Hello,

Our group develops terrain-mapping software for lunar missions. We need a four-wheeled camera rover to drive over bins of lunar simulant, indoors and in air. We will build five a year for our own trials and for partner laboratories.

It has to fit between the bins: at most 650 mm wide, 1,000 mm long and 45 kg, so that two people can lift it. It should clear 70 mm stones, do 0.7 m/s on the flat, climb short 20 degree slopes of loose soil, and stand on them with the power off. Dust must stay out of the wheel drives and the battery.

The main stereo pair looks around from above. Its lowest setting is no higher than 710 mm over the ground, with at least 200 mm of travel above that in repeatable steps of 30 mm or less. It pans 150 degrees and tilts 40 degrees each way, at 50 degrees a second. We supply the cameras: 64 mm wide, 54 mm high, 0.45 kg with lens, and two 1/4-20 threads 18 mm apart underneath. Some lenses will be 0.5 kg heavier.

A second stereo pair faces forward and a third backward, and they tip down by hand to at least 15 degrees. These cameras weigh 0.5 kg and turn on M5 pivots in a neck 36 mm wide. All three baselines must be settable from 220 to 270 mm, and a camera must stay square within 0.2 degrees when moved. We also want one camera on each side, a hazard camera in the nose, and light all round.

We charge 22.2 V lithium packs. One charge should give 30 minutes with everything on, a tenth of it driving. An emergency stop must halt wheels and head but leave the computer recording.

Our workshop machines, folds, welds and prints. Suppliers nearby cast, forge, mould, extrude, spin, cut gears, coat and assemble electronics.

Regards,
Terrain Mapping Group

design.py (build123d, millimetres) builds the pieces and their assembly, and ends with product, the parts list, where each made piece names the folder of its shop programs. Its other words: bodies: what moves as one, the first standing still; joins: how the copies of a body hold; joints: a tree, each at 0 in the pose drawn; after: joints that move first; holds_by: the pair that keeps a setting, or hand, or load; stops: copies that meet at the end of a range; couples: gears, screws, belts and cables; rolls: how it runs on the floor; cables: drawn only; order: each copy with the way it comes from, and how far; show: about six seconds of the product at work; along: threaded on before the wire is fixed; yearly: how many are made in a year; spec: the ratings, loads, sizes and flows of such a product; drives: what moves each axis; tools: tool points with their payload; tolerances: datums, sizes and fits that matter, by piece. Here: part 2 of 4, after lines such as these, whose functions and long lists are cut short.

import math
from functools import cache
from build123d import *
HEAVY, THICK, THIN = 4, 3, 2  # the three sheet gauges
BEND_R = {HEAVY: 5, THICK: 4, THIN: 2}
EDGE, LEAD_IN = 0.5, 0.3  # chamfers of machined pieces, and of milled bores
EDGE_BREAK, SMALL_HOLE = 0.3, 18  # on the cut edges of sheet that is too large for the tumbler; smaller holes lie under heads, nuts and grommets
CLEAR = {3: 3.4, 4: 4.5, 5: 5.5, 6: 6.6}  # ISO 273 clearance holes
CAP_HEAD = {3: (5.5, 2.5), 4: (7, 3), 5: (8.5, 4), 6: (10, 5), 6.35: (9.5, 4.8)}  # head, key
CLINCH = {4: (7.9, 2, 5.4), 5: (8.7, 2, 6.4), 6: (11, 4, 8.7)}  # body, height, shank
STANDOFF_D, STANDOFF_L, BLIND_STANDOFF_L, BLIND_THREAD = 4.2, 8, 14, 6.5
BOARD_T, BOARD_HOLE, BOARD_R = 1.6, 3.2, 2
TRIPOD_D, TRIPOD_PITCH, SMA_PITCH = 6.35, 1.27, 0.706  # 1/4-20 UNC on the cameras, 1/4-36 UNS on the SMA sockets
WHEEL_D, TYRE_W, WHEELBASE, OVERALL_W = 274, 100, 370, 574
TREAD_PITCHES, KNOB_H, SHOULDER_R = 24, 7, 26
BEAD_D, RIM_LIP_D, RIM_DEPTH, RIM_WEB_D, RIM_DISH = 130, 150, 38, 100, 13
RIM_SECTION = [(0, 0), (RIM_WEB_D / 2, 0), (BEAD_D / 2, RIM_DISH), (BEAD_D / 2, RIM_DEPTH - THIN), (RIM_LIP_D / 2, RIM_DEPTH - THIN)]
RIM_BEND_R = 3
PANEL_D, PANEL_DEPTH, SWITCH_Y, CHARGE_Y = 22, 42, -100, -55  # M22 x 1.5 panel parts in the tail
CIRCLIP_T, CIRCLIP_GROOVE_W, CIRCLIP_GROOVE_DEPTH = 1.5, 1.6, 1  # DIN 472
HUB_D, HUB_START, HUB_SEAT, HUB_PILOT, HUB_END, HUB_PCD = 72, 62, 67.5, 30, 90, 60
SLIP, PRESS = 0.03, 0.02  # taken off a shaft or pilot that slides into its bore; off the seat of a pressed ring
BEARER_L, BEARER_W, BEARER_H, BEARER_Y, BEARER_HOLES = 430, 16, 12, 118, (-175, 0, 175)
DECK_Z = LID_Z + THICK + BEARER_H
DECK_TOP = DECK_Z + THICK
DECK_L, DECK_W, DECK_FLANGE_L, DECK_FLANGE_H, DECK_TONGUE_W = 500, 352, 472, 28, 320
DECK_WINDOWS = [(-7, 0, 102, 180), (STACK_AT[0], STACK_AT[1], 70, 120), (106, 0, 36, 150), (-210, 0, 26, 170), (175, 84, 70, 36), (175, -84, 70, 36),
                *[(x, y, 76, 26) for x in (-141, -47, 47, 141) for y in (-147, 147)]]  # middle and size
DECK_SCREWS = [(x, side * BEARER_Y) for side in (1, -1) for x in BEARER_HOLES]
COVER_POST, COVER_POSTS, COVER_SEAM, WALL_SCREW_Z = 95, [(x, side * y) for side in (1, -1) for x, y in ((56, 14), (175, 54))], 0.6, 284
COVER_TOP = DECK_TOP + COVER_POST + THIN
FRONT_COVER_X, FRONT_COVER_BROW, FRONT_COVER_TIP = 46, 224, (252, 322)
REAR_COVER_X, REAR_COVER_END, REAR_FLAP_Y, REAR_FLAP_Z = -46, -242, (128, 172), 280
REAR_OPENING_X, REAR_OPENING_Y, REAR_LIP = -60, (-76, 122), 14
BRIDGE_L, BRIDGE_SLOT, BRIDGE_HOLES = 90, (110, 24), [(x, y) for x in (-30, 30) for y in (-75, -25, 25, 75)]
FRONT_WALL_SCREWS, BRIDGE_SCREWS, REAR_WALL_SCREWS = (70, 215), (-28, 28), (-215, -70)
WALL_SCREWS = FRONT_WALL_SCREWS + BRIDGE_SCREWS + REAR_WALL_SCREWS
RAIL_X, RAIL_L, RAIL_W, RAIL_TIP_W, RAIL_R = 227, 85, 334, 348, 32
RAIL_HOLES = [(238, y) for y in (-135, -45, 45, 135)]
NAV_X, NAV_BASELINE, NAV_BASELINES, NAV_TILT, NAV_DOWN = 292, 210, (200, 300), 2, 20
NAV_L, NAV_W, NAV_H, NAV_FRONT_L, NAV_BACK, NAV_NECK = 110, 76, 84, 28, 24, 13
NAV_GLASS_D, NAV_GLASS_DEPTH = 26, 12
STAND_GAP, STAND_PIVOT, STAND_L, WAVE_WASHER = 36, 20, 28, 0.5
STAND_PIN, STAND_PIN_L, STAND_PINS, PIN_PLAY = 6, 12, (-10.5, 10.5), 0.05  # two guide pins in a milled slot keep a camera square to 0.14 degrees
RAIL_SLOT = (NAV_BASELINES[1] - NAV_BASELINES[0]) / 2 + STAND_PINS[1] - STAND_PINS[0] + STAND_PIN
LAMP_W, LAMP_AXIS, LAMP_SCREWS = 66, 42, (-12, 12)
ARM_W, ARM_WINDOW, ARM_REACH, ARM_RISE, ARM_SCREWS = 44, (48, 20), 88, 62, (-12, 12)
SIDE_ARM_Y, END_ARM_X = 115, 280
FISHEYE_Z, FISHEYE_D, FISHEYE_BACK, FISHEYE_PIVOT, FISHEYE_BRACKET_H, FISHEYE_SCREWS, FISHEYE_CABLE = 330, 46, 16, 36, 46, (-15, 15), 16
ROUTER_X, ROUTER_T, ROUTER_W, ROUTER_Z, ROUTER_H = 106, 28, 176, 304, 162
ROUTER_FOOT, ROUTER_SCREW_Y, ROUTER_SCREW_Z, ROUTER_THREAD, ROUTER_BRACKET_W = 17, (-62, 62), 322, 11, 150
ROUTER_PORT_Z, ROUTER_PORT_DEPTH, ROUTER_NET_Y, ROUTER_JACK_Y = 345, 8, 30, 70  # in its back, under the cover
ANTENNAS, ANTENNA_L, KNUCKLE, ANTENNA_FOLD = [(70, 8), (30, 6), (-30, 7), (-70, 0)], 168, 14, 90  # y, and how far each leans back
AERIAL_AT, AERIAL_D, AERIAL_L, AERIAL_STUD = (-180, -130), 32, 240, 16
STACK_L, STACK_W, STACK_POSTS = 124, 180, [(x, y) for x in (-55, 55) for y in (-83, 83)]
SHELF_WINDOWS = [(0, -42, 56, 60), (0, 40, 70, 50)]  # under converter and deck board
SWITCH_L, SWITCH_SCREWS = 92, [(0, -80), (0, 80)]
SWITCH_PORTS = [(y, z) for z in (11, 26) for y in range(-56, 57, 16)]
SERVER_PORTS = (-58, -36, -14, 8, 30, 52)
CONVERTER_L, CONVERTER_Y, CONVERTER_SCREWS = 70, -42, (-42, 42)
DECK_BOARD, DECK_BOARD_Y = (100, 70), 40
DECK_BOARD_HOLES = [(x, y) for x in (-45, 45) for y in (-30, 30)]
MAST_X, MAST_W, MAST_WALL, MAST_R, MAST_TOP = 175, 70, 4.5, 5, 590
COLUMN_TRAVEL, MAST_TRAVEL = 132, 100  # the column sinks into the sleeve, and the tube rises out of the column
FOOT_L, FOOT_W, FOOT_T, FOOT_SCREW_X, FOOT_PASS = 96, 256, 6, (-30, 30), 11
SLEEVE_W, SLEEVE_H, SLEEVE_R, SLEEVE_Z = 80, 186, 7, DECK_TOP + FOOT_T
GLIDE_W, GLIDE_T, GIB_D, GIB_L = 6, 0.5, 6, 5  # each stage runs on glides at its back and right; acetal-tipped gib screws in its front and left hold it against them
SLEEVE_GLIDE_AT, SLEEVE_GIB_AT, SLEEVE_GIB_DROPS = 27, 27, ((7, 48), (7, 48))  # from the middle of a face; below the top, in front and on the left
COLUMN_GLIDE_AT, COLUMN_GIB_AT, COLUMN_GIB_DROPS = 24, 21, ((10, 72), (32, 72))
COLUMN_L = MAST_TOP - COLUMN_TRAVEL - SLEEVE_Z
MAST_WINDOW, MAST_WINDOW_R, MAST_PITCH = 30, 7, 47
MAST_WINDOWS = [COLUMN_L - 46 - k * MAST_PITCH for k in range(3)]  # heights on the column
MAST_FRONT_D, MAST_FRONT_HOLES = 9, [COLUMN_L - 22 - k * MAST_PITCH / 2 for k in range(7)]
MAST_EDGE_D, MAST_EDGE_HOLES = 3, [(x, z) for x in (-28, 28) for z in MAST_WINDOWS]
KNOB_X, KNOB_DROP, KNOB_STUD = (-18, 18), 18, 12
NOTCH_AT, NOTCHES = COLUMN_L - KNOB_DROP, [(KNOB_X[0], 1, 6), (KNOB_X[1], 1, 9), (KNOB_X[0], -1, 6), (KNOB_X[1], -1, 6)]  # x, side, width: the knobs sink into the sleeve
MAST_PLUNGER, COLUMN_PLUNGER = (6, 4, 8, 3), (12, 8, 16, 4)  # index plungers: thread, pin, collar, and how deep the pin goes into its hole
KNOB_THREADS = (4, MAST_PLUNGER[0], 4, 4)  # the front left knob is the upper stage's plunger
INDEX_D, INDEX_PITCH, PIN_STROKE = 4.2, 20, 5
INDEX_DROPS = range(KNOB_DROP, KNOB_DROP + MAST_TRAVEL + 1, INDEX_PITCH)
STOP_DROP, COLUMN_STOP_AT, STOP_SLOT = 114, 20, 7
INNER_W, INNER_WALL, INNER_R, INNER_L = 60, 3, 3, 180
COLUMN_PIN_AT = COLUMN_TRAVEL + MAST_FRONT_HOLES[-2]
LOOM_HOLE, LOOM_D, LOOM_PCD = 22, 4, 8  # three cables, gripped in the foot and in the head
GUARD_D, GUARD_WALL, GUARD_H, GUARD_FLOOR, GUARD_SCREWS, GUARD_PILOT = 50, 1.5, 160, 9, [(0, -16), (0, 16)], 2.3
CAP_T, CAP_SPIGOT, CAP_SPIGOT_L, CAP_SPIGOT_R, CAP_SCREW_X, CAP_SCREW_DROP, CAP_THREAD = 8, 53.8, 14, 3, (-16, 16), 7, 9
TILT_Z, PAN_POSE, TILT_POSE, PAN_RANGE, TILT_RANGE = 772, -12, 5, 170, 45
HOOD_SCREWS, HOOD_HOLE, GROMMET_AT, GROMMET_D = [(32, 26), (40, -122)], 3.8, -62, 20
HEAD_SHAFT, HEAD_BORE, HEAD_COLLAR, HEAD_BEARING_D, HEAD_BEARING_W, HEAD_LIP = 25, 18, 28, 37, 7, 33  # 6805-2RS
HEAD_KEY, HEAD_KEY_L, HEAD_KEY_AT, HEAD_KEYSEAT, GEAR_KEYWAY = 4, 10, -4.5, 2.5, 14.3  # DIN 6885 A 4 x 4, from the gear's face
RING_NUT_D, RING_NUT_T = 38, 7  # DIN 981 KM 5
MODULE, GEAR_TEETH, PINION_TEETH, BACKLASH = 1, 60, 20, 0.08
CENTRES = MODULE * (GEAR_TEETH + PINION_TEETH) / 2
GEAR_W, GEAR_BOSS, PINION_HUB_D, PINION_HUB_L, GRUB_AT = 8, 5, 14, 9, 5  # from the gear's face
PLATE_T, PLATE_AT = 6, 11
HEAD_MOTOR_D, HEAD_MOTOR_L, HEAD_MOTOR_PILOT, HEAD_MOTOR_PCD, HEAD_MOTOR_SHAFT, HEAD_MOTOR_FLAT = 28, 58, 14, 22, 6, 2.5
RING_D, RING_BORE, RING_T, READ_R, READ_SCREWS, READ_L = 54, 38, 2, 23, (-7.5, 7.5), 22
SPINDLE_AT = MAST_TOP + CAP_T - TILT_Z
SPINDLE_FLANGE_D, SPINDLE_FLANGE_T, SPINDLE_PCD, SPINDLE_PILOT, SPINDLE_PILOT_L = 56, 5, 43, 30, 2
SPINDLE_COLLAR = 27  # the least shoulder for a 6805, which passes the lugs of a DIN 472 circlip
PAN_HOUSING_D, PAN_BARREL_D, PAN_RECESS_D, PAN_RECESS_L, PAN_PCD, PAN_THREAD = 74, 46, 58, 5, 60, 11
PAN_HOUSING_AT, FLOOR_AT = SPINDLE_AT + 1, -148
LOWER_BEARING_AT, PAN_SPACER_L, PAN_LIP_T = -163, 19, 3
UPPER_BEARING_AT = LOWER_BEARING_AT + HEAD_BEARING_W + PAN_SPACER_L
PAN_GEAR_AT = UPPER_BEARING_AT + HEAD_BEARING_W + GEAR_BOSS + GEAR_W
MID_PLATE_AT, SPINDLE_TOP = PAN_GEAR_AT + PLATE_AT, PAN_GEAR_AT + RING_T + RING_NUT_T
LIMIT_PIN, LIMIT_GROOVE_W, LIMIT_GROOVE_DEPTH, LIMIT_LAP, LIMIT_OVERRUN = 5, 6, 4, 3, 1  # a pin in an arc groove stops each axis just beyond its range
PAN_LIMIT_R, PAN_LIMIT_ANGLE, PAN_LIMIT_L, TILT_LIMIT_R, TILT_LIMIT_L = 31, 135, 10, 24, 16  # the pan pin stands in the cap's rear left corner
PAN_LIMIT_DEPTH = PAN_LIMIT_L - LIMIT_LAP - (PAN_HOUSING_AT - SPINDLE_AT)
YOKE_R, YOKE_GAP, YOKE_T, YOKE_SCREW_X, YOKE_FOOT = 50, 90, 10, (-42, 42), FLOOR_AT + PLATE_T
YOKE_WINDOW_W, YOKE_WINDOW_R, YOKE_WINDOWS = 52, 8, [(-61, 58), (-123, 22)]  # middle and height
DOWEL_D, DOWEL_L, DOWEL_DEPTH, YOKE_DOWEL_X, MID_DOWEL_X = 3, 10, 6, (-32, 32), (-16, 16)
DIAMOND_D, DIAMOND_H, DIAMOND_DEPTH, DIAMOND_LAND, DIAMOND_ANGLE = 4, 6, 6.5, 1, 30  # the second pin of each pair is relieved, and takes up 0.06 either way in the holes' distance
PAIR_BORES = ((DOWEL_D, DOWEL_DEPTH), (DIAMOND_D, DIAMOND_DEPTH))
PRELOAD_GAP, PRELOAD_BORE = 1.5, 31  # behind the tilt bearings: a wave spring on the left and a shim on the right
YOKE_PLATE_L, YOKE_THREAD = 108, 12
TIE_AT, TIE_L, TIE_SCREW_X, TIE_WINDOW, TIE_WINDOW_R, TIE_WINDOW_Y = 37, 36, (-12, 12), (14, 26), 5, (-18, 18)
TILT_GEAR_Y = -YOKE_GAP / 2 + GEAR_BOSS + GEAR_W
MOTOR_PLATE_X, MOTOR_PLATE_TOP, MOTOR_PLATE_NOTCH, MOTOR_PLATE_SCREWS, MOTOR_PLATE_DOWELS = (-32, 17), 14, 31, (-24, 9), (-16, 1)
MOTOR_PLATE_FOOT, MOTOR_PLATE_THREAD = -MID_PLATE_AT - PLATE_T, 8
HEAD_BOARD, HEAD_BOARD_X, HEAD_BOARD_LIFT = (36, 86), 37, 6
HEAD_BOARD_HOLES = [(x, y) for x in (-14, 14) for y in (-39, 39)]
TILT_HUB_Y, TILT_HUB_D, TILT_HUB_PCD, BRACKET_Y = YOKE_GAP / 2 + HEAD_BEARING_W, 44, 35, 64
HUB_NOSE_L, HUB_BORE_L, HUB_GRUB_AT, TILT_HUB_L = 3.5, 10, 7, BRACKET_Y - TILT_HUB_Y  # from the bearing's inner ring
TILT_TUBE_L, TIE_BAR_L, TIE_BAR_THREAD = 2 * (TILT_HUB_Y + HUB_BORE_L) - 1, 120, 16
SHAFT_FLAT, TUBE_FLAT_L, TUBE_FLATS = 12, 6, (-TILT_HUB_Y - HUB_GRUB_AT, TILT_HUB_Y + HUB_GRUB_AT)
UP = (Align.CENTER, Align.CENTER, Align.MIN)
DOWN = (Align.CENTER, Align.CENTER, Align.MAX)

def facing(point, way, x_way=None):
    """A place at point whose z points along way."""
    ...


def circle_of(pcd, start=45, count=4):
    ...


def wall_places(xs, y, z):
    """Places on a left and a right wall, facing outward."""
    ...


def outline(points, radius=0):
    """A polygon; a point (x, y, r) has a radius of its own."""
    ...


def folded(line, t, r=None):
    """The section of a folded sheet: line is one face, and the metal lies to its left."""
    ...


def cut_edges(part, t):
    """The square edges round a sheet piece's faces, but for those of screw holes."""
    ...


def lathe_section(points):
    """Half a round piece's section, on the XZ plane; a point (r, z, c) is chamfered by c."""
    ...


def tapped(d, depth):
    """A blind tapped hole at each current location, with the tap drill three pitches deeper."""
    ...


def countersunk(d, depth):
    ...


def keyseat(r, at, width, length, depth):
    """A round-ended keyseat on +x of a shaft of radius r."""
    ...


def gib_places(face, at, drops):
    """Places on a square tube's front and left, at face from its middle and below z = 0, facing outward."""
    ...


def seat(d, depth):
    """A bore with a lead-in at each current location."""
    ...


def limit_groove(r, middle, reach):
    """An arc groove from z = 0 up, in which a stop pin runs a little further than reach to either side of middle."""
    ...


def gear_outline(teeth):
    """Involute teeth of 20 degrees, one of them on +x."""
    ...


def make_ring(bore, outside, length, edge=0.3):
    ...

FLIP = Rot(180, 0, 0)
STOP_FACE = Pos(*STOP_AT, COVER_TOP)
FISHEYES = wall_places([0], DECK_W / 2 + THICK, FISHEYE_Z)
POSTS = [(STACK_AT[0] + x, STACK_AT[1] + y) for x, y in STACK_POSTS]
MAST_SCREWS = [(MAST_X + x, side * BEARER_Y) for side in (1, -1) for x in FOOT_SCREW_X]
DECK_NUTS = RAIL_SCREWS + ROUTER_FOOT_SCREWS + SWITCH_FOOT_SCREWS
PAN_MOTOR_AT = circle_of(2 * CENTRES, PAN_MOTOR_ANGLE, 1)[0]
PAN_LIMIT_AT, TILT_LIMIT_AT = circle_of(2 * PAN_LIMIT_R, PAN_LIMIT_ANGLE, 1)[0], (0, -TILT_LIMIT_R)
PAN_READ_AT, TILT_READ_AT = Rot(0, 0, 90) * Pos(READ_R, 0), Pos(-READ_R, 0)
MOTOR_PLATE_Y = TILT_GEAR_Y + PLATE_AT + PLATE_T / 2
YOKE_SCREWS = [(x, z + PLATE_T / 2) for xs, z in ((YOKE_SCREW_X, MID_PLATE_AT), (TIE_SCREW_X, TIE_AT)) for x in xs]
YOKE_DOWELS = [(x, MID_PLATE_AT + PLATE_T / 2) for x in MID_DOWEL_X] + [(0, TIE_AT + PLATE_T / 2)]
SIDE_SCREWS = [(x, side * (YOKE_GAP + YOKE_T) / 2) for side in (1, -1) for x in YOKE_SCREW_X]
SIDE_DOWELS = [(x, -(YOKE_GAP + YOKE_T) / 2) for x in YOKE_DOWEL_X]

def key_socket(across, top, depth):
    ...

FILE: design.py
def make_rim_half():
    """Two of these spun dishes stand back to back; z = 0 is the plane between them."""
    with BuildPart() as rim:
        revolve(Plane.XZ * folded(RIM_SECTION, THIN, RIM_BEND_R), Axis.Z)
        Hole(HUB_PILOT / 2 + 0.2)
        with Locations(*circle_of(HUB_PCD)):
            Hole(CLEAR[6] / 2)
    return rim.part


def tyre_room():
    bead, half, crown = BEAD_D / 2, TYRE_W / 2, WHEEL_D / 2 - KNOB_H - 5
    side = [(bead + 12, 26), (bead + 24, half - 11, 8), (crown, half - 11, SHOULDER_R - 5)]
    return [(bead, 26)] + side + [(r, -z, *rest) for r, z, *rest in side[::-1]] + [(bead, -26)]


def make_tyre():
    """Two staggered rows of knobs to a pitch run over the crown and round the shoulders."""
    bead, lip, half, crown = BEAD_D / 2, RIM_DEPTH - THIN, TYRE_W / 2, WHEEL_D / 2 - KNOB_H
    side = [(bead, lip, RIM_BEND_R + 1), (RIM_LIP_D / 2 + 1, lip), (84, half - 4), (86, half), (90, half), (92, half - 4), (crown, half - 4, SHOULDER_R)]
    shoulder, knob_l = half - 4 - SHOULDER_R, 13
    rows = {0.25: [(0, 0, KNOB_H), (shoulder, 6, KNOB_H - 1), (shoulder, 53, KNOB_H - 1)], 0.75: [(11, 0, KNOB_H), (shoulder, 29, KNOB_H - 1), (shoulder, 76, 3)]}  # across, lean, height
    with BuildPart() as tyre:
        revolve(Plane.XZ * outline(side + [(r, -z, *rest) for r, z, *rest in side[::-1]]), Axis.Z)
        knobs = [Rot(0, 0, row * 360 / TREAD_PITCHES) * Pos(crown - SHOULDER_R, 0, hand * across) * Rot(0, 90 - hand * lean, 0) * Pos(0, 0, SHOULDER_R + height - 0.15)
                 for row, blocks in rows.items() for across, lean, height in blocks for hand in ((1, -1) if across else (1,))]
        with PolarLocations(0, TREAD_PITCHES), Locations(*knobs):
            Box(14, knob_l, KNOB_H + 2, align=DOWN)
        revolve(Plane.XZ * outline(tyre_room()), Axis.Z, mode=Mode.SUBTRACT)
    return tyre.part


def make_tyre_insert():
    with BuildPart() as insert:
        revolve(Plane.XZ * outline(tyre_room()), Axis.Z)
    return insert.part


# ================================================================ Deck
def make_bearer():
    with BuildPart() as bearer:
        Box(BEARER_L, BEARER_W, BEARER_H, align=UP)
        with Locations(*[(x, 0) for x in BEARER_HOLES]):
            Hole(CLEAR[5] / 2)
        with Locations(*[(MAST_X + x, 0) for x in FOOT_SCREW_X]):
            Hole(3)
    return bearer.part


def make_deck(edge=EDGE_BREAK):
    half = DECK_W / 2
    with BuildPart() as deck:
        extrude(Plane.YZ * folded([(-half, DECK_FLANGE_H), (-half, 0), (half, 0), (half, DECK_FLANGE_H)], THICK), DECK_FLANGE_L / 2, both=True)
        with BuildSketch():
            RectangleRounded(DECK_L, DECK_TONGUE_W, 6)
        extrude(amount=THICK)
        with BuildSketch():
            for x, y, length, width in DECK_WINDOWS:
                with Locations((x, y)):
                    RectangleRounded(length, width, 8)
        extrude(amount=THICK, mode=Mode.SUBTRACT)
        for places, d in ((DECK_SCREWS, CLEAR[5]), ([(MAST_X, 0)], 40), (DECK_NUTS, CLINCH[4][2]), (MAST_SCREWS, CLEAR[6]), (POSTS + COVER_POSTS, 4)):
            with Locations(*places):
                Hole(d / 2)
        with Locations(*wall_places(WALL_SCREWS, half, WALL_SCREW_Z - DECK_Z)):
            Hole(CLINCH[4][2] / 2, 2 * THICK)
        if edge:
            chamfer(cut_edges(deck.part, THICK), edge)
    return deck.part


def arch(t):
    """The section of the rear cover and the bridge: they lap the deck's flanges."""
    half = DECK_W / 2 + t
    return Plane.YZ * folded([(half, DECK_TOP), (half, COVER_TOP), (-half, COVER_TOP), (-half, DECK_TOP)], t)


def make_left_front_cover():
    """Half the front cover: it comes off sideways, past mast and router."""
    tip_x, tip_z = FRONT_COVER_TIP
    brow, under, half, seam = FRONT_COVER_BROW - 3, COVER_TOP - BEND_R[THIN] - THIN, DECK_W / 2 + THIN, COVER_SEAM / 2
    router, mast = (ROUTER_T / 2 + 1.5, ROUTER_W / 2 + 1.5), SLEEVE_W / 2 + 1
    with BuildPart() as cover:
        extrude(Plane.YZ.offset(FRONT_COVER_X) * folded([(half, DECK_TOP), (half, COVER_TOP), (seam, COVER_TOP)], THIN), brow - FRONT_COVER_X, dir=(1, 0, 0))
        wing = outline([(brow, DECK_TOP), (tip_x, DECK_TOP, 4), (tip_x, tip_z, 4), (FRONT_COVER_BROW + 3, under - 1), (brow, under - 1)])
        extrude(Plane.XZ.offset(-half) * wing, THIN)
        extrude(Plane.XZ.offset(-seam) * folded([FRONT_COVER_TIP, (FRONT_COVER_BROW, COVER_TOP), (brow, COVER_TOP)], THIN), DECK_W / 2 - 3 - seam, dir=(0, 1, 0))
        notch = outline([(ROUTER_X - router[0], 0), (ROUTER_X - router[0], router[1], 6), (ROUTER_X + router[0], router[1], 6), (ROUTER_X + router[0], mast, 3), (MAST_X + mast, mast, SLEEVE_R), (MAST_X + mast, 0)])
        extrude(Plane.XY.offset(COVER_TOP) * notch, -THIN, mode=Mode.SUBTRACT)
        with Locations(*wall_places(FRONT_WALL_SCREWS, DECK_W / 2, WALL_SCREW_Z)[:2], *[(x, y, COVER_TOP) for x, y in COVER_POSTS[:2]]):
            Hole(CLEAR[5] / 2, 2 * THIN)
    return cover.part


def make_right_front_cover():
    with BuildPart() as cover:
        add(mirror(make_left_front_cover(), Plane.XZ, mode=Mode.PRIVATE))
    return cover.part


def make_rear_cover(edge=EDGE_BREAK):
    """A lip along its front edge stiffens the bar ahead of the opening."""
    start, end, under = REAR_COVER_END + 6, REAR_COVER_X - 6, COVER_TOP - BEND_R[THIN] - THIN
    with BuildPart() as cover:
        extrude(Pos(start, 0) * arch(THIN), end - start, dir=(1, 0, 0))
        extrude(Plane.XZ * folded([(REAR_COVER_X, COVER_TOP - REAR_LIP), (REAR_COVER_X, COVER_TOP), (end, COVER_TOP)], THIN), REAR_FLAP_Y[1], both=True)
        wing = outline([(REAR_COVER_END, DECK_TOP, 3), (REAR_COVER_X, DECK_TOP), (REAR_COVER_X, under - 1), (REAR_COVER_END, under - 1)])
        flap = folded([(start, COVER_TOP), (REAR_COVER_END, COVER_TOP), (REAR_COVER_END, REAR_FLAP_Z)], THIN)
        for side in (1, -1):
            extrude(Plane.XZ.offset(side * (DECK_W + THIN) / 2) * wing, THIN / 2, both=True)
            extrude(Plane.XZ.offset(side * sum(REAR_FLAP_Y) / 2) * flap, (REAR_FLAP_Y[1] - REAR_FLAP_Y[0]) / 2, both=True)
        right, left = REAR_OPENING_Y
        opening = outline([(REAR_COVER_END, right), (REAR_OPENING_X, right, 6), (REAR_OPENING_X, left, 6), (REAR_COVER_END, left)])
        extrude(Plane.XY.offset(COVER_TOP) * opening, -THIN, mode=Mode.SUBTRACT)
        with Locations((*AERIAL_AT, COVER_TOP)):
            Hole(AERIAL_STUD / 2 + 0.15, 2 * THIN)
        with Locations(STOP_FACE):
            Hole(PANEL_D / 2 + 0.2, 2 * THIN)
        with Locations(*wall_places(REAR_WALL_SCREWS, DECK_W / 2, WALL_SCREW_Z)):
            Hole(CLEAR[5] / 2, 2 * THIN)
        if edge:
            chamfer(cut_edges(cover.part, THIN), edge)
    return cover.part


def make_bridge(edge=EDGE_BREAK):
    with BuildPart() as bridge:
        extrude(arch(THICK), BRIDGE_L / 2, both=True)
        with BuildSketch(Plane.XY.offset(COVER_TOP)):
            SlotOverall(*BRIDGE_SLOT, rotation=90)
            with Locations(*BRIDGE_HOLES):
                Circle(CLEAR[4] / 2)
            with Locations(*[(x, side * SIDE_ARM_Y) for side in (1, -1) for x in ARM_SCREWS]):
                Circle(CLINCH[4][2] / 2)
        extrude(amount=-THICK, mode=Mode.SUBTRACT)
        with Locations(*wall_places(BRIDGE_SCREWS, DECK_W / 2, WALL_SCREW_Z)):
            Hole(CLEAR[5] / 2, 2 * THICK)
        with Locations(*FISHEYES):
            Hole(FISHEYE_CABLE / 2, 2 * THICK)
            with Locations(*[(0, z) for z in FISHEYE_SCREWS]):
                Hole(CLINCH[4][2] / 2, 2 * THICK)
        if edge:
            chamfer(cut_edges(bridge.part, THICK), edge)
    return bridge.part


def make_camera_rail():
    """Each slot lets its camera slide from the shortest baseline to the longest."""
    tip, half = RAIL_X + RAIL_L, RAIL_W / 2
    with BuildPart() as rail:
        extrude(outline([(RAIL_X, -half, 4), (tip, -RAIL_TIP_W / 2, RAIL_R), (tip, RAIL_TIP_W / 2, RAIL_R), (RAIL_X, half, 4)]), THICK)
        with BuildSketch():
            with Locations(*[(NAV_X, side * sum(NAV_BASELINES) / 4) for side in (1, -1)]):
                SlotOverall(RAIL_SLOT, STAND_PIN + PIN_PLAY, rotation=90)
            with Locations(*RAIL_HOLES):
                Circle(CLEAR[4] / 2)
            with Locations(*[(END_ARM_X, y) for y in ARM_SCREWS]):
                Circle(CLINCH[4][2] / 2)
        extrude(amount=THICK, mode=Mode.SUBTRACT)
    return rail.part


def fork(gap, length, pivot, t, top):
    """A U of sheet with a pivot hole in each cheek; top is the cheeks' upper outline."""
    half, bend = gap / 2 + t, BEND_R[t] + t
    with BuildPart() as bracket:
        extrude(Plane.YZ * folded([(-half, bend + 2), (-half, 0), (half, 0), (half, bend + 2)], t), length / 2, both=True)
        for side in (1, -1):
            extrude(Plane.XZ.offset(side * (half - t / 2)) * outline([(-length / 2, bend), (length / 2, bend), *top]), t / 2, both=True)
        with Locations(*wall_places([0], half, pivot)):
            Hole(CLEAR[5] / 2, 2 * t)
    return bracket.part


def make_camera_stand():
    """The camera's belly meets the cheeks' rear land when it is level, and their front land when it looks right down."""
    half, land, ridge = STAND_L / 2, STAND_PIVOT + NAV_NECK, NAV_NECK * math.tan(math.radians(NAV_DOWN / 2))
    with BuildPart() as stand:
        add(fork(STAND_GAP, STAND_L, STAND_PIVOT, THICK, [(half, land - (half - ridge) * math.tan(math.radians(NAV_DOWN)), 3), (ridge, land, 30), (-half, land, 3)]))
        Hole(CLINCH[6][2] / 2)
        with Locations(*[(0, y) for y in STAND_PINS]):
            Hole((STAND_PIN - PRESS) / 2)
    return stand.part


def make_fisheye_bracket():
    half, nose = FISHEYE_BRACKET_H / 2, FISHEYE_PIVOT + 9
    with BuildPart() as bracket:
        add(fork(FISHEYE_D + 2, FISHEYE_BRACKET_H, FISHEYE_PIVOT, THIN, [(half, 8), (7, nose, 8), (-7, nose, 8), (-half, 8)]))
        Hole(FISHEYE_CABLE / 2 + 2)
        with Locations(*[(x, 0) for x in FISHEYE_SCREWS]):
            Hole(CLEAR[4] / 2)
    return bracket.part


def make_lamp_arm():
    knee, elbow = (18, 0), (ARM_REACH - 22, ARM_RISE - HEAVY)
    with BuildPart() as arm:
        extrude(Plane.XZ * folded([(-14, 0), knee, elbow, (ARM_REACH + 14, elbow[1])], HEAVY), ARM_W / 2, both=True)
        slope = Vector(elbow[0] - knee[0], 0, elbow[1]).normalized()
        with BuildSketch(Plane(((knee[0] + elbow[0]) / 2, 0, elbow[1] / 2), slope, slope.cross(Vector(0, 1, 0)))):
            RectangleRounded(*ARM_WINDOW, 5)
        extrude(amount=2 * HEAVY, both=True, mode=Mode.SUBTRACT)
        with Locations(*[(0, y) for y in ARM_SCREWS]):
            Hole(CLEAR[4] / 2)
        with Locations(*[(ARM_REACH, y) for y in LAMP_SCREWS]):
            Hole(CLEAR[5] / 2)
    return arm.part


def make_router_bracket():
    height = ROUTER_SCREW_Z - DECK_TOP
    with BuildPart() as bracket:
        extrude(Plane.XZ * folded([(-ROUTER_FOOT - 10, 0), (0, 0), (0, height + 10)], THICK), ROUTER_BRACKET_W / 2, both=True)
        with Locations(*[(-ROUTER_FOOT, y) for y in ROUTER_SCREW_Y], *[facing((0, y, height), (1, 0, 0)) for y in ROUTER_SCREW_Y]):
            Hole(CLEAR[4] / 2, 2 * THICK)
        with BuildSketch(Plane.YZ):
            with Locations((0, 28)):
                RectangleRounded(90, 24, 8)
        extrude(amount=-THICK, mode=Mode.SUBTRACT)
    return bracket.part


def make_stack_shelf():
    with BuildPart() as shelf:
        with BuildSketch():
            RectangleRounded(STACK_L, STACK_W, 5)
            for x, y, length, width in SHELF_WINDOWS:
                with Locations((x, y)):
                    RectangleRounded(length, width, 8, mode=Mode.SUBTRACT)
        extrude(amount=THIN)
        for places, d in ((STACK_POSTS, CLEAR[4]), ([(x, CONVERTER_Y) for x in CONVERTER_SCREWS], CLINCH[4][2]), ([(x, DECK_BOARD_Y + y) for x, y in DECK_BOARD_HOLES], STANDOFF_D)):
            with Locations(*places):
                Hole(d / 2)
    return shelf.part


def make_nav_camera():
    """The housing, about the pivot in its neck; it looks along +x."""
    middle, front = NAV_NECK + NAV_H / 2, NAV_L - NAV_BACK
    with BuildPart() as camera:
        with BuildSketch(Plane.YZ.offset(-NAV_BACK)) as back:
            with Locations((0, middle - 4)):
                RectangleRounded(NAV_W - 12, NAV_H - 16, 12)
        with BuildSketch(Plane.YZ.offset(9 - NAV_BACK)) as full:
            with Locations((0, middle)):
                RectangleRounded(NAV_W, NAV_H, 13)
        loft()
        extrude(full.sketch, NAV_L - 9)
        extrude(Plane.XZ * outline([(-10, NAV_NECK), (-10, -10, 9), (8, -10, 9), (26, NAV_NECK)]), STAND_GAP / 2, both=True)
        with Locations(*[facing((0, side * STAND_GAP / 2, 0), (0, side, 0)) for side in (1, -1)]):
            Hole(2.5, 10)
        with Locations(*[(front - x, 0, NAV_NECK + NAV_H) for x in (45, 60)]):
            Hole(2, 3)
        with BuildSketch(Plane.YZ.offset(-NAV_BACK)):
            with Locations((0, middle - 4)):
                RectangleRounded(NAV_W - 30, NAV_H - 36, 8)
        extrude(amount=1, mode=Mode.SUBTRACT)
    return camera.part


def make_nav_camera_front():
    with BuildPart() as front:
        with BuildSketch(Plane.YZ):
            RectangleRounded(NAV_W, NAV_H, 13)
        extrude(amount=NAV_FRONT_L)
        chamfer(front.faces().sort_by(Axis.X)[-1].edges(), 6)
        with Locations(facing((NAV_FRONT_L, 0, 0), (1, 0, 0))):
            CounterSinkHole(NAV_GLASS_D / 2, 25, NAV_GLASS_DEPTH, counter_sink_angle=130)
    return front.part


def make_nav_camera_glass():
    with BuildPart() as glass:
        Cylinder(NAV_GLASS_D / 2, 2, align=UP)
    return glass.part


def make_fisheye():
    """About its pivot; it looks along +z."""
    r = FISHEYE_D / 2
    with BuildPart() as camera:
        revolve(lathe_section([(0, -FISHEYE_BACK), (r, -FISHEYE_BACK, 2), (r, 18, 3), (12, 18), (12, 26, 1), (0, 26)]), Axis.Z)
        with Locations((0, 0, 21)):
            Sphere(10)
        Cylinder(8, FISHEYE_D + 2, rotation=(90, 0, 0))
        with Locations(*[facing((0, side * (r + 1), 0), (0, side, 0)) for side in (1, -1)]):
            Hole(2.5, 10)
    return camera.part


def make_lamp():
    """A finned LED pod in its stirrup, on the stirrup's foot; it shines along +x."""
    half = LAMP_W / 2
    with BuildPart() as lamp:
        with BuildSketch(Plane.YZ.offset(-10)):
            with Locations((0, LAMP_AXIS)):
                RectangleRounded(LAMP_W, LAMP_W, 14)
        extrude(amount=35)
        fin = outline([(-10, LAMP_AXIS - 26), (-10, LAMP_AXIS + 26), (-28, LAMP_AXIS + 20, 6), (-28, LAMP_AXIS - 20, 6)])
        for y in range(-25, 26, 10):
            extrude(Plane.XZ.offset(y) * fin, 1.5, both=True)
        extrude(Plane.YZ * folded([(-half - 3, LAMP_AXIS + 9), (-half - 3, 0), (half + 3, 0), (half + 3, LAMP_AXIS + 9)], THICK), 10, both=True)
        with Locations((0, 0, LAMP_AXIS)):
            Cylinder(5, LAMP_W + 14, rotation=(90, 0, 0))
        with Locations(*[(0, y) for y in LAMP_SCREWS]):
            Cylinder(5, 8, align=UP)
            Hole(2.5, 8)
        with BuildSketch(Plane.YZ.offset(25)):
            with Locations((0, LAMP_AXIS)):
                RectangleRounded(LAMP_W - 12, LAMP_W - 12, 9)
        extrude(amount=-12, mode=Mode.SUBTRACT)
    return lamp.part


def make_lamp_reflector():
    with BuildPart() as reflector:
        with BuildSketch():
            RectangleRounded(LAMP_W - 12, LAMP_W - 12, 9)
        extrude(amount=10)
        with Locations((0, 0, 2)), GridLocations(25, 25, 2, 2):
            Cone(4, 12, 8, align=UP, mode=Mode.SUBTRACT)
    return reflector.part


def make_lamp_lens():
    with BuildPart() as lens:
        with BuildSketch():
            RectangleRounded(LAMP_W - 12, LAMP_W - 12, 9)
        extrude(amount=2)
    return lens.part


def make_router():
    with BuildPart() as router:
        with BuildSketch():
            RectangleRounded(ROUTER_T, ROUTER_W, 6)
        extrude(amount=ROUTER_H)
        chamfer(router.faces().sort_by(Axis.Z)[-1].edges(), 2)
        with Locations(*[facing((-ROUTER_T / 2, y, ROUTER_SCREW_Z - ROUTER_Z), (-1, 0, 0)) for y in ROUTER_SCREW_Y]):
            Hole(2, ROUTER_THREAD)
        with Locations(*[(0, y, ROUTER_H) for y, lean in ANTENNAS]):
            Hole(TRIPOD_D / 2, 4)
        with Locations(*[(0, side * ROUTER_W / 2, z) for side in (1, -1) for z in range(76, ROUTER_H - 8, 10)]):
            Box(10, 2, 4, mode=Mode.SUBTRACT)
        with Locations((-ROUTER_T / 2, ROUTER_NET_Y, ROUTER_PORT_Z - ROUTER_Z)):
            Box(2 * ROUTER_PORT_DEPTH, 12, 9, mode=Mode.SUBTRACT)  # RJ45
        with Locations(facing((-ROUTER_T / 2, ROUTER_JACK_Y, ROUTER_PORT_Z - ROUTER_Z), (-1, 0, 0))):
            Hole(3, ROUTER_PORT_DEPTH)  # 5.5 x 2.1 jack
    return router.part


def make_antenna_socket():
    with BuildPart() as socket:  # SMA, 1/4-36 UNS
        revolve(lathe_section([(0, -4), (TRIPOD_D / 2, -4), (TRIPOD_D / 2, 7, 0.3), (0, 7)]), Axis.Z)
    return socket.part


def make_antenna():
    """Its SMA nut, with the fork of its friction knuckle."""
    with BuildPart() as antenna:
        Cylinder(5.5, KNUCKLE, align=UP)
        with Locations((0, 0, KNUCKLE)):
            Sphere(5.4)
            Box(12, 4.2, 10.2, mode=Mode.SUBTRACT)
        with Locations((0, 0, KNUCKLE + 4)):
            Box(12, 12, 2, align=UP, mode=Mode.SUBTRACT)
        with Locations(facing((0, 0, KNUCKLE), (0, 1, 0))):
            Hole(1.05)
        Hole(TRIPOD_D / 2, 7)
    return antenna.part


def make_antenna_rod():
    """About its knuckle's pin."""
    with BuildPart() as rod:
        extrude(Plane.XZ * outline([(-4, -4, 3.5), (4, -4, 3.5), (4, 7), (-4, 7)]), 2, both=True)
        Cylinder(1, 10, rotation=(90, 0, 0))
        with Locations((0, 0, 6)):
            Cone(4.8, 3, ANTENNA_L - KNUCKLE - 6, align=UP)
    return rod.part


def make_aerial():
    """Its foot is a spring in a rubber boot, which gives under a knock."""
    r = AERIAL_D / 2
    with BuildPart() as aerial:
        revolve(lathe_section([(0, -12), (AERIAL_STUD / 2, -12, 1), (AERIAL_STUD / 2, 0), (r + 2, 0), (r + 2, 30, 1.5), (r, 30), (r, AERIAL_L, 3), (0, AERIAL_L)]), Axis.Z)
    return aerial.part


def make_network_switch():
    with BuildPart() as switch:
        Box(SWITCH_L, 146, 36, align=UP)
        with BuildSketch():
            RectangleRounded(40, 172, 4)
        extrude(amount=2)
        with Locations(*[(SWITCH_L / 2, y, z) for y, z in SWITCH_PORTS]):
            Box(16, 12, 9, mode=Mode.SUBTRACT)
        with Locations(*SWITCH_SCREWS):
            Hole(CLEAR[4] / 2)
    return switch.part


def make_converter():
    with BuildPart() as converter:
        Box(CONVERTER_L, 74, 22, align=UP)
        with Locations((0, 0, 22)), GridLocations(0, 8, 1, 10):
            Box(CONVERTER_L, 2, 10, align=UP)
        with BuildSketch():
            SlotOverall(98, 16)
        extrude(amount=3)
        with Locations(*[(x, 0) for x in CONVERTER_SCREWS]):
            Hole(CLEAR[4] / 2)
    return converter.part


def make_server():
    """A carrier board with its computer module, cooler and sockets."""
    with BuildPart() as server:
        with BuildSketch():
            RectangleRounded(STACK_L, STACK_W, 4)
        extrude(amount=BOARD_T)
        with Locations((0, 0, BOARD_T)):
            with Locations((14, 12)):
                Box(56, 88, 6, align=UP)
                with Locations((0, -22)), GridLocations(5, 0, 11, 1):
                    Box(1.5, 42, 18, align=UP)
                with Locations((0, 22)):
                    Cylinder(21, 18, align=UP)
            with Locations(*[(-51, y) for y in SERVER_PORTS]):
                Box(22, 16, 14, align=UP)
            with Locations((6, -78), (-4, 79)):
                Box(64, 8, 9, align=UP)
            with Locations((-26, -52), (-26, -40), (34, -56), (46, -56), (-26, 60)):
                Cylinder(4, 10, align=UP)
        with Locations((14, 34, BOARD_T + 18)):
            Cylinder(19, 8, align=DOWN, mode=Mode.SUBTRACT)
            Cylinder(8, 8, align=DOWN)
        with Locations(*STACK_POSTS):
            Hole(CLEAR[4] / 2)
    return server.part


# ================================================================ Mast
def make_mast_foot():
    """It spans the deck from bearer to bearer."""
    with BuildPart() as foot:
        with BuildSketch():
            RectangleRounded(FOOT_L, FOOT_W, 8)
        extrude(amount=FOOT_T)
        Hole(LOOM_HOLE / 2)
        with Locations(*GUARD_SCREWS):
            Hole(CLEAR[3] / 2)
        for places, d in ((MAST_SCREWS, CLEAR[6]), (DECK_SCREWS[2::3] + COVER_POSTS[1::2], FOOT_PASS)):
            with Locations(*[(x - MAST_X, y) for x, y in places]):
                Hole(d / 2)
    return foot.part


def make_loom_guard():
    """The loom's coils lie in this cup; the ends of column and tube come down outside it."""
    r, bore = GUARD_D / 2, GUARD_D / 2 - GUARD_WALL
    with BuildPart() as guard:
        revolve(lathe_section([(LOOM_HOLE / 2, 0), (r, 0), (r, GUARD_H, EDGE), (bore, GUARD_H, LEAD_IN), (bore, GUARD_FLOOR), (LOOM_HOLE / 2, GUARD_FLOOR, EDGE)]), Axis.Z)
        with Locations(*GUARD_SCREWS):
            Hole(GUARD_PILOT / 2)
    return guard.part


def square_tube(width, wall, r):
    with BuildSketch() as section:
        RectangleRounded(width, width, r)
        if r > wall:
            RectangleRounded(width - 2 * wall, width - 2 * wall, r - wall, mode=Mode.SUBTRACT)
        else:
            Rectangle(width - 2 * wall, width - 2 * wall, mode=Mode.SUBTRACT)
    return section.sketch


def stop_slot(plane, start, travel):
    """The slot for the head of a stop screw, from the height start upward."""
    with BuildSketch(plane) as slot:
        with Locations((0, start + travel / 2)):
            SlotOverall(travel + CAP_HEAD[3][0], STOP_SLOT, rotation=90)
    return slot.sketch


def make_mast_column():
    with BuildPart() as column:
        extrude(square_tube(MAST_W, MAST_WALL, MAST_R), COLUMN_L)
        with BuildSketch(Plane.XZ):
            with Locations(*[(0, z) for z in MAST_WINDOWS]):
                RectangleRounded(MAST_WINDOW, MAST_WINDOW, MAST_WINDOW_R)
            with Locations(*MAST_EDGE_HOLES):
                Circle(MAST_EDGE_D / 2)
        extrude(amount=MAST_W, both=True, mode=Mode.SUBTRACT)
        for place, d in zip(wall_places(KNOB_X, MAST_W / 2, COLUMN_L - KNOB_DROP), KNOB_THREADS):
            with Locations(place):
                Hole(d / 2, 2 * MAST_WALL)
        with Locations((0, 0, COLUMN_L)), Locations(*gib_places(MAST_W / 2, COLUMN_GIB_AT, COLUMN_GIB_DROPS)):
            Hole(GIB_D / 2, 2 * MAST_WALL)
        with Locations(*[facing((MAST_W / 2, 0, z), (1, 0, 0)) for z in MAST_FRONT_HOLES]):
            Hole(MAST_FRONT_D / 2, 2 * MAST_WALL)
        with Locations(facing((0, MAST_W / 2, COLUMN_STOP_AT), (0, 1, 0))):
            Hole(1.5, 2 * MAST_WALL)
        extrude(stop_slot(Plane.YZ, COLUMN_L - STOP_DROP, MAST_TRAVEL), -MAST_W, mode=Mode.SUBTRACT)
    return column.part


def make_mast_tube():
    """It hangs from z = 0, its top."""
    with BuildPart() as tube:
        extrude(square_tube(INNER_W, INNER_WALL, INNER_R), -INNER_L)
        with Locations(*wall_places(CAP_SCREW_X, INNER_W / 2, -CAP_SCREW_DROP)):
            countersunk(4, 2 * INNER_WALL)
        with Locations(facing((-INNER_W / 2, 0, -STOP_DROP), (-1, 0, 0))):
            Hole(1.5, 2 * INNER_WALL)
        with Locations(*[facing((KNOB_X[1], INNER_W / 2, -drop), (0, 1, 0)) for drop in INDEX_DROPS]):
            Hole(INDEX_D / 2, 2 * INNER_WALL)
    return tube.part


def make_mast_cap():
    with BuildPart() as cap:
        with BuildSketch():
            RectangleRounded(MAST_W, MAST_W, MAST_R)
        extrude(amount=CAP_T)
        with BuildSketch():
            RectangleRounded(CAP_SPIGOT, CAP_SPIGOT, CAP_SPIGOT_R)
        extrude(amount=-CAP_SPIGOT_L)
        chamfer(cap.faces().sort_by(Axis.Z)[0].edges(), EDGE)
        with Locations((0, 0, CAP_T)):
            seat(SPINDLE_PILOT, CAP_T + CAP_SPIGOT_L)
        with Locations(*circle_of(SPINDLE_PCD, 0)):
            Hole(2)
        with Locations((*PAN_LIMIT_AT, CAP_T)):
            Hole((LIMIT_PIN - PRESS) / 2, PAN_LIMIT_DEPTH)  # for the pan stop pin
        with Locations(*wall_places(CAP_SCREW_X, CAP_SPIGOT / 2, -CAP_SCREW_DROP)):
            tapped(4, CAP_THREAD)
    return cap.part

def make_mast_sleeve():
    """The mast's fixed stage; the plunger in its front drops into the column's row of holes."""
    with BuildPart() as sleeve:
        extrude(square_tube(SLEEVE_W, MAST_WALL, SLEEVE_R), SLEEVE_H)
        for x, side, width in NOTCHES:
            with BuildSketch(Plane.XZ):
                with Locations((x, SLEEVE_H)):
                    SlotCenterToCenter(2 * (SLEEVE_H - NOTCH_AT), width, rotation=90)
            extrude(amount=-side * SLEEVE_W, mode=Mode.SUBTRACT)
        extrude(stop_slot(Plane.XZ, COLUMN_STOP_AT, COLUMN_TRAVEL), -SLEEVE_W, mode=Mode.SUBTRACT)
        with Locations((0, 0, SLEEVE_H)), Locations(*gib_places(SLEEVE_W / 2, SLEEVE_GIB_AT, SLEEVE_GIB_DROPS)):
            Hole(GIB_D / 2, 2 * MAST_WALL)
        with Locations(facing((SLEEVE_W / 2, 0, COLUMN_PIN_AT), (1, 0, 0))):
            Hole(COLUMN_PLUNGER[0] / 2, 2 * MAST_WALL)
    return sleeve.part


def make_glide(length):
    """It hangs from z = 0, stuck to the wall at x = 0."""
    with BuildPart() as glide:
        Box(GLIDE_T, GLIDE_W, length, align=(Align.MIN, Align.CENTER, Align.MAX))
    return glide.part


def make_gib_screw():
    """Its top is at z = 0, flush with the tube that it is screwed into."""
    with BuildPart() as screw:
        revolve(lathe_section([(0, -GIB_L), (2.25, -GIB_L), (2.25, -MAST_WALL), (GIB_D / 2, -MAST_WALL, EDGE), (GIB_D / 2, 0, LEAD_IN), (0, 0)]), Axis.Z)
        key_socket(3, 0, 2)
    return screw.part


def make_plunger(thread_d, pin, collar, depth):
    """The body of a spring index plunger, seated on z = 0."""
    with BuildPart() as body:
        revolve(lathe_section([(pin / 2 + SLIP, -MAST_WALL), (thread_d / 2, -MAST_WALL, LEAD_IN), (thread_d / 2, 0), (collar / 2, 0), (collar / 2, 7), (pin / 2 + SLIP, 7)]), Axis.Z)
        with Locations((0, 0, 2)), GridLocations(collar + 1, 0, 2, 1):
            Box(2, collar, 5, align=UP, mode=Mode.SUBTRACT)
    return body.part


def make_plunger_pin(thread_d, pin, collar, depth):
    """The plunger's pin and its knurled knob."""
    tip = -MAST_WALL - GLIDE_T - depth
    with BuildPart() as plunger:
        revolve(lathe_section([(0, tip), (pin / 2, tip, EDGE), (pin / 2, 7), (10, 7, 1), (10, 14, 1.5), (0, 14)]), Axis.Z)
        with Locations((0, 0, 7)), PolarLocations(10.4, 12):
            Cylinder(1.2, 10, align=UP, mode=Mode.SUBTRACT)
    return plunger.part


def make_mast_knob():
    """Its stud's tip is at z = 0."""
    with BuildPart() as knob:
        revolve(lathe_section([(0, 0), (2, 0, 0.5), (2, KNOB_STUD), (10, KNOB_STUD, 1), (10, KNOB_STUD + 7, 1.5), (0, KNOB_STUD + 7)]), Axis.Z)
        with Locations((0, 0, KNOB_STUD)), PolarLocations(10.4, 12):
            Cylinder(1.2, 10, align=UP, mode=Mode.SUBTRACT)
    return knob.part


# ================================================================ Pan and tilt head
def make_spindle():
    """It stands on z = 0, the mast's cap; the loom runs down its bore. A ring nut on its M25 x 1.5 end clamps gear, inner rings and spacer on its collar."""
    seat, top = LOWER_BEARING_AT - SPINDLE_AT, SPINDLE_TOP - SPINDLE_AT
    pilot = SPINDLE_PILOT / 2 - SLIP
    with BuildPart() as spindle:
        revolve(lathe_section([(HEAD_BORE / 2, -SPINDLE_PILOT_L, EDGE), (pilot, -SPINDLE_PILOT_L, EDGE), (pilot, 0), (SPINDLE_FLANGE_D / 2, 0, EDGE), (SPINDLE_FLANGE_D / 2, SPINDLE_FLANGE_T, EDGE),
                               (SPINDLE_COLLAR / 2, SPINDLE_FLANGE_T), (SPINDLE_COLLAR / 2, seat), (HEAD_SHAFT / 2, seat), (HEAD_SHAFT / 2, top, 1), (HEAD_BORE / 2, top, EDGE)]), Axis.Z)
        keyseat(HEAD_SHAFT / 2, PAN_GEAR_AT + HEAD_KEY_AT - SPINDLE_AT, HEAD_KEY, HEAD_KEY_L, HEAD_KEYSEAT)
        with Locations((0, 0, SPINDLE_FLANGE_T)), Locations(*circle_of(SPINDLE_PCD, 0)):
            countersunk(4, 2 * SPINDLE_FLANGE_T)
    return spindle.part


def make_ring_nut():
    with BuildPart() as nut:
        add(make_ring(HEAD_SHAFT, RING_NUT_D, RING_NUT_T, EDGE))
        with PolarLocations(RING_NUT_D / 2, 4):
            Box(4, 5, RING_NUT_T, align=UP, mode=Mode.SUBTRACT)
    return nut.part


def make_pan_housing():
    shoulder, lip, bore = FLOOR_AT - PAN_HOUSING_AT, UPPER_BEARING_AT + HEAD_BEARING_W - PAN_HOUSING_AT, HEAD_BEARING_D / 2
    barrel = PAN_BARREL_D / 2 - SLIP
    with BuildPart() as housing:
        revolve(lathe_section([(PAN_RECESS_D / 2, 0, EDGE), (PAN_HOUSING_D / 2, 0, 1), (PAN_HOUSING_D / 2, shoulder, EDGE), (barrel, shoulder), (barrel, lip + PAN_LIP_T, EDGE),
                               (HEAD_LIP / 2, lip + PAN_LIP_T), (HEAD_LIP / 2, lip), (bore, lip), (bore, PAN_RECESS_L, EDGE), (PAN_RECESS_D / 2, PAN_RECESS_L)]), Axis.Z)
        with Locations((0, 0, LOWER_BEARING_AT - PAN_HOUSING_AT)):
            Cylinder(bore + CIRCLIP_GROOVE_DEPTH, CIRCLIP_GROOVE_W, align=DOWN, mode=Mode.SUBTRACT)
        with Locations((0, 0, shoulder)), Locations(*circle_of(PAN_PCD, 0)):
            tapped(4, PAN_THREAD)
        limit_groove(PAN_LIMIT_R, PAN_LIMIT_ANGLE, PAN_RANGE)  # it leaves a lug at the front right, which the pan stop pin meets
    return housing.part


def make_pan_spacer():
    return make_ring(HEAD_LIP, HEAD_BEARING_D - 0.1, PAN_SPACER_L)


def make_spindle_spacer():
    return make_ring(HEAD_SHAFT + 0.1, HEAD_COLLAR + 0.5, PAN_SPACER_L)


def make_gear():
    """z = 0 is the face with the pilot that centres the encoder's ring; the boss behind bears on the bearing's inner ring."""
    bore, back, pilot = (HEAD_SHAFT + SLIP) / 2, -GEAR_W - GEAR_BOSS, (RING_BORE - SLIP) / 2
    with BuildPart() as gear:
        extrude(gear_outline(GEAR_TEETH), -GEAR_W)
        revolve(lathe_section([(0, back), (HEAD_COLLAR / 2, back), (HEAD_COLLAR / 2, 0), (pilot, 0), (pilot, RING_T, LEAD_IN), (0, RING_T)]), Axis.Z)
        revolve(lathe_section([(0, back), (bore + LEAD_IN, back), (bore, back + LEAD_IN), (bore, RING_T - EDGE), (bore + EDGE, RING_T), (0, RING_T)]), Axis.Z, mode=Mode.SUBTRACT)
        Box(GEAR_KEYWAY, HEAD_KEY, -2 * back, align=(Align.MIN, Align.CENTER, Align.CENTER), mode=Mode.SUBTRACT)
        with Locations(TILT_LIMIT_AT):
            Hole((LIMIT_PIN - PRESS) / 2)  # for the tilt stop pin, which is pressed in flush with this face
    return gear.part


def make_pinion():
    with BuildPart() as pinion:
        extrude(gear_outline(PINION_TEETH), -GEAR_W)
        revolve(lathe_section([(0, 0), (PINION_HUB_D / 2, 0), (PINION_HUB_D / 2, PINION_HUB_L, EDGE), (0, PINION_HUB_L)]), Axis.Z)
        Hole(HEAD_MOTOR_SHAFT / 2)
        with Locations(facing((PINION_HUB_D / 2, 0, GRUB_AT), (1, 0, 0))):
            Hole(1.5, PINION_HUB_D / 2)
    return pinion.part


def make_head_motor():
    """Its face is at z = 0 and its shaft points down."""
    r, shaft = HEAD_MOTOR_D / 2, HEAD_MOTOR_SHAFT / 2 + 0.02
    with BuildPart() as motor:
        revolve(lathe_section([(shaft, -2), (HEAD_MOTOR_PILOT / 2 - SLIP, -2, 0.3), (HEAD_MOTOR_PILOT / 2 - SLIP, 0), (r, 0), (r, 24), (r - 0.5, 24), (r - 0.5, HEAD_MOTOR_L - 8),
                               (r - 2, HEAD_MOTOR_L - 8), (r - 2, HEAD_MOTOR_L, 1), (0, HEAD_MOTOR_L), (0, 10), (shaft, 10)]), Axis.Z)
        with Locations(*circle_of(HEAD_MOTOR_PCD, 0)):
            Hole(1.5, 8)
    return motor.part


def make_head_motor_shaft():
    tip, r = -PLATE_AT - PLATE_T - GEAR_W + 1, HEAD_MOTOR_SHAFT / 2 - 0.01
    with BuildPart() as shaft:
        revolve(lathe_section([(0, tip), (r, tip, 0.3), (r, 10), (0, 10)]), Axis.Z)
        with Locations((HEAD_MOTOR_FLAT, 0, tip)):
            Box(2, HEAD_MOTOR_SHAFT, 17, align=(Align.MIN, Align.CENTER, Align.MIN), mode=Mode.SUBTRACT)
    return shaft.part


def make_readhead():
    """It hangs under z = 0, half a millimetre above the magnetic ring; its lead leaves one end and goes round the plate's edge."""
    with BuildPart() as head:
        Box(7, READ_L, PLATE_AT - RING_T - 0.5, align=DOWN)
        with Locations(*[(0, y) for y in READ_SCREWS]):
            Hole(1.5, 7)
    return head.part


def drive_seats(motor_at, read_at):
    """The holes for a gearmotor and a readhead in a plate from z = 0 up; the gears lie below it."""
    with Locations(motor_at):
        Hole(HEAD_MOTOR_PILOT / 2)
        with Locations(FLIP), Locations(*circle_of(HEAD_MOTOR_PCD, 0)):
            countersunk(3, 2 * PLATE_T)
    with Locations(read_at), Locations(*[(0, y) for y in READ_SCREWS]):
        Hole(CLEAR[3] / 2)


def cross_plate(length, screws, dowels):
    """A plate between the yoke's sides, tapped and dowelled in its edges."""
    with BuildPart() as plate:
        with BuildSketch():
            RectangleRounded(length, YOKE_GAP, 2)
        extrude(amount=PLATE_T)
        with Locations(*wall_places(screws, YOKE_GAP / 2, PLATE_T / 2)):
            tapped(3, YOKE_THREAD)
        with Locations(*wall_places(dowels, YOKE_GAP / 2, PLATE_T / 2)):
            Hole((DOWEL_D - PRESS) / 2, DOWEL_DEPTH)
    return plate.part


def make_yoke_floor():
    """The yoke stands on it. Two pins under the right side locate the whole yoke; their holes are reamed in one set-up with the pan housing's seat."""
    with BuildPart() as floor:
        with BuildSketch():
            RectangleRounded(2 * YOKE_R, YOKE_GAP + 2 * YOKE_T, 2)
        extrude(amount=PLATE_T)
        with Locations(FLIP):
            seat(PAN_BARREL_D, PLATE_T)
            with Locations(*SIDE_SCREWS):
                countersunk(3, 2 * PLATE_T)
        for places, d in ((circle_of(PAN_PCD, 0), CLEAR[4]), (SIDE_DOWELS, DOWEL_D - PRESS)):
            with Locations(*places):
                Hole(d / 2)
    return floor.part


def make_mid_plate():
    with BuildPart() as plate:
        add(cross_plate(YOKE_PLATE_L, YOKE_SCREW_X, MID_DOWEL_X))
        Hole(LOOM_HOLE / 2)
        drive_seats(Pos(PAN_MOTOR_AT), PAN_READ_AT)
        with Locations(*[facing((x, MOTOR_PLATE_Y, 0), (0, 0, -1)) for x in MOTOR_PLATE_SCREWS]):
            countersunk(3, 2 * PLATE_T)
        with Locations(*[(x, MOTOR_PLATE_Y) for x in MOTOR_PLATE_DOWELS]):
            Hole((DOWEL_D - PRESS) / 2)
        with Locations(*[(HEAD_BOARD_X + x, y) for x, y in HEAD_BOARD_HOLES]):
            Hole(1.5)
    return plate.part


def make_yoke_tie():
    with BuildPart() as tie:
        add(cross_plate(TIE_L, TIE_SCREW_X, [0]))
        with BuildSketch():
            with Locations(*[(0, y) for y in TIE_WINDOW_Y]):
                RectangleRounded(*TIE_WINDOW, TIE_WINDOW_R)
        extrude(amount=PLATE_T, mode=Mode.SUBTRACT)
    return tie.part


def make_motor_plate():
    """About the tilt axis, with y pointing down to its foot."""
    (rear, front), foot, notch = MOTOR_PLATE_X, MOTOR_PLATE_FOOT, MOTOR_PLATE_NOTCH / 2
    with BuildPart() as plate:
        extrude(outline([(rear, foot, 1), (front, foot, 1), (front, notch, 2), (-notch, notch, 10), (-notch, -MOTOR_PLATE_TOP, 2), (rear, -MOTOR_PLATE_TOP, 2)]), PLATE_T)
        drive_seats(Pos(0, CENTRES), TILT_READ_AT)
        with Locations(*[facing((x, foot, PLATE_T / 2), (0, 1, 0)) for x in MOTOR_PLATE_SCREWS]):
            tapped(3, MOTOR_PLATE_THREAD)
        for x, (d, depth) in zip(MOTOR_PLATE_DOWELS, PAIR_BORES):
            with Locations(facing((x, foot, PLATE_T / 2), (0, 1, 0))):
                Hole(d / 2, depth)
    return plate.part


def make_yoke_side():
    """About the tilt axis; z = 0 is the inner face, with the H7 seat in which the bearing slides."""
    under = lambda xs: [facing((x, YOKE_FOOT, YOKE_T / 2), (0, -1, 0)) for x in xs]
    with BuildPart() as side:
        with BuildSketch():
            Circle(YOKE_R)
            add(outline([(-YOKE_R, 0), (-YOKE_R, YOKE_FOOT, 2), (YOKE_R, YOKE_FOOT, 2), (YOKE_R, 0)]))
            for middle, height in YOKE_WINDOWS:
                with Locations((0, middle)):
                    RectangleRounded(YOKE_WINDOW_W, height, YOKE_WINDOW_R, mode=Mode.SUBTRACT)
        extrude(amount=YOKE_T)
        Hole(PRELOAD_BORE / 2)
        with Locations(FLIP):
            seat(HEAD_BEARING_D, HEAD_BEARING_W + PRELOAD_GAP)
        limit_groove(TILT_LIMIT_R, 90, TILT_RANGE)  # the tilt stop pin runs in the right side's
        with Locations(*[(x, y, YOKE_T) for x, y in YOKE_SCREWS]):
            countersunk(3, 2 * YOKE_T)
        with Locations(*[(end * x, y) for end in (1, -1) for x, y in HOOD_SCREWS], *YOKE_DOWELS[::2]):
            Hole(1.5)
        with Locations(facing((*YOKE_DOWELS[1], 0), (0, 0, -1))):
            Hole(DIAMOND_D / 2, DIAMOND_DEPTH)
        with Locations(*under(YOKE_SCREW_X)):
            tapped(3, YOKE_THREAD)
        for place, (d, depth) in zip(under(YOKE_DOWEL_X), PAIR_BORES):
            with Locations(place):
                Hole(d / 2, depth)
    return side.part


def make_tilt_tube():
    """Along z from the middle; its collar lies between the gear and the left bearing."""
    half, start, end = TILT_TUBE_L / 2, TILT_GEAR_Y + RING_T, YOKE_GAP / 2
    with BuildPart() as tube:
        revolve(lathe_section([(HEAD_BORE / 2, -half, EDGE), (HEAD_SHAFT / 2, -half, EDGE), (HEAD_SHAFT / 2, start), (HEAD_COLLAR / 2, start), (HEAD_COLLAR / 2, end),
                               (HEAD_SHAFT / 2, end), (HEAD_SHAFT / 2, half, EDGE), (HEAD_BORE / 2, half, EDGE)]), Axis.Z)
        with Locations(*[(SHAFT_FLAT, 0, z) for z in TUBE_FLATS]):
            Box(2, HEAD_SHAFT, TUBE_FLAT_L, align=(Align.MIN, Align.CENTER, Align.CENTER), mode=Mode.SUBTRACT)
        keyseat(HEAD_SHAFT / 2, TILT_GEAR_Y + HEAD_KEY_AT, HEAD_KEY, HEAD_KEY_L, HEAD_KEYSEAT)
    return tube.part


def make_tilt_hub():
    """A cup on the tube's end, clocked on its flat. The tie bar draws both hubs' noses, at z = 0, against the inner rings, which clamps rings, gear and collar into one shaft."""
    bore, nose, pilot, end = (HEAD_SHAFT + SLIP) / 2, HEAD_COLLAR / 2 + 0.25, HEAD_BORE / 2 - 0.15, TILT_HUB_L + HEAVY
    with BuildPart() as hub:
        revolve(lathe_section([(0, HUB_BORE_L), (bore, HUB_BORE_L), (bore, 0, LEAD_IN), (nose, 0, LEAD_IN), (nose, HUB_NOSE_L), (TILT_HUB_D / 2, HUB_NOSE_L, EDGE),
                               (TILT_HUB_D / 2, TILT_HUB_L, EDGE), (pilot, TILT_HUB_L), (pilot, end, EDGE), (0, end)]), Axis.Z)
        with Locations((0, 0, end)):
            countersunk(5, end)
        with Locations(*circle_of(TILT_HUB_PCD)):
            Hole(1.5)
        with Locations(facing((TILT_HUB_D / 2, 0, HUB_GRUB_AT), (1, 0, 0))):
            Hole(2, TILT_HUB_D / 2)
    return hub.part
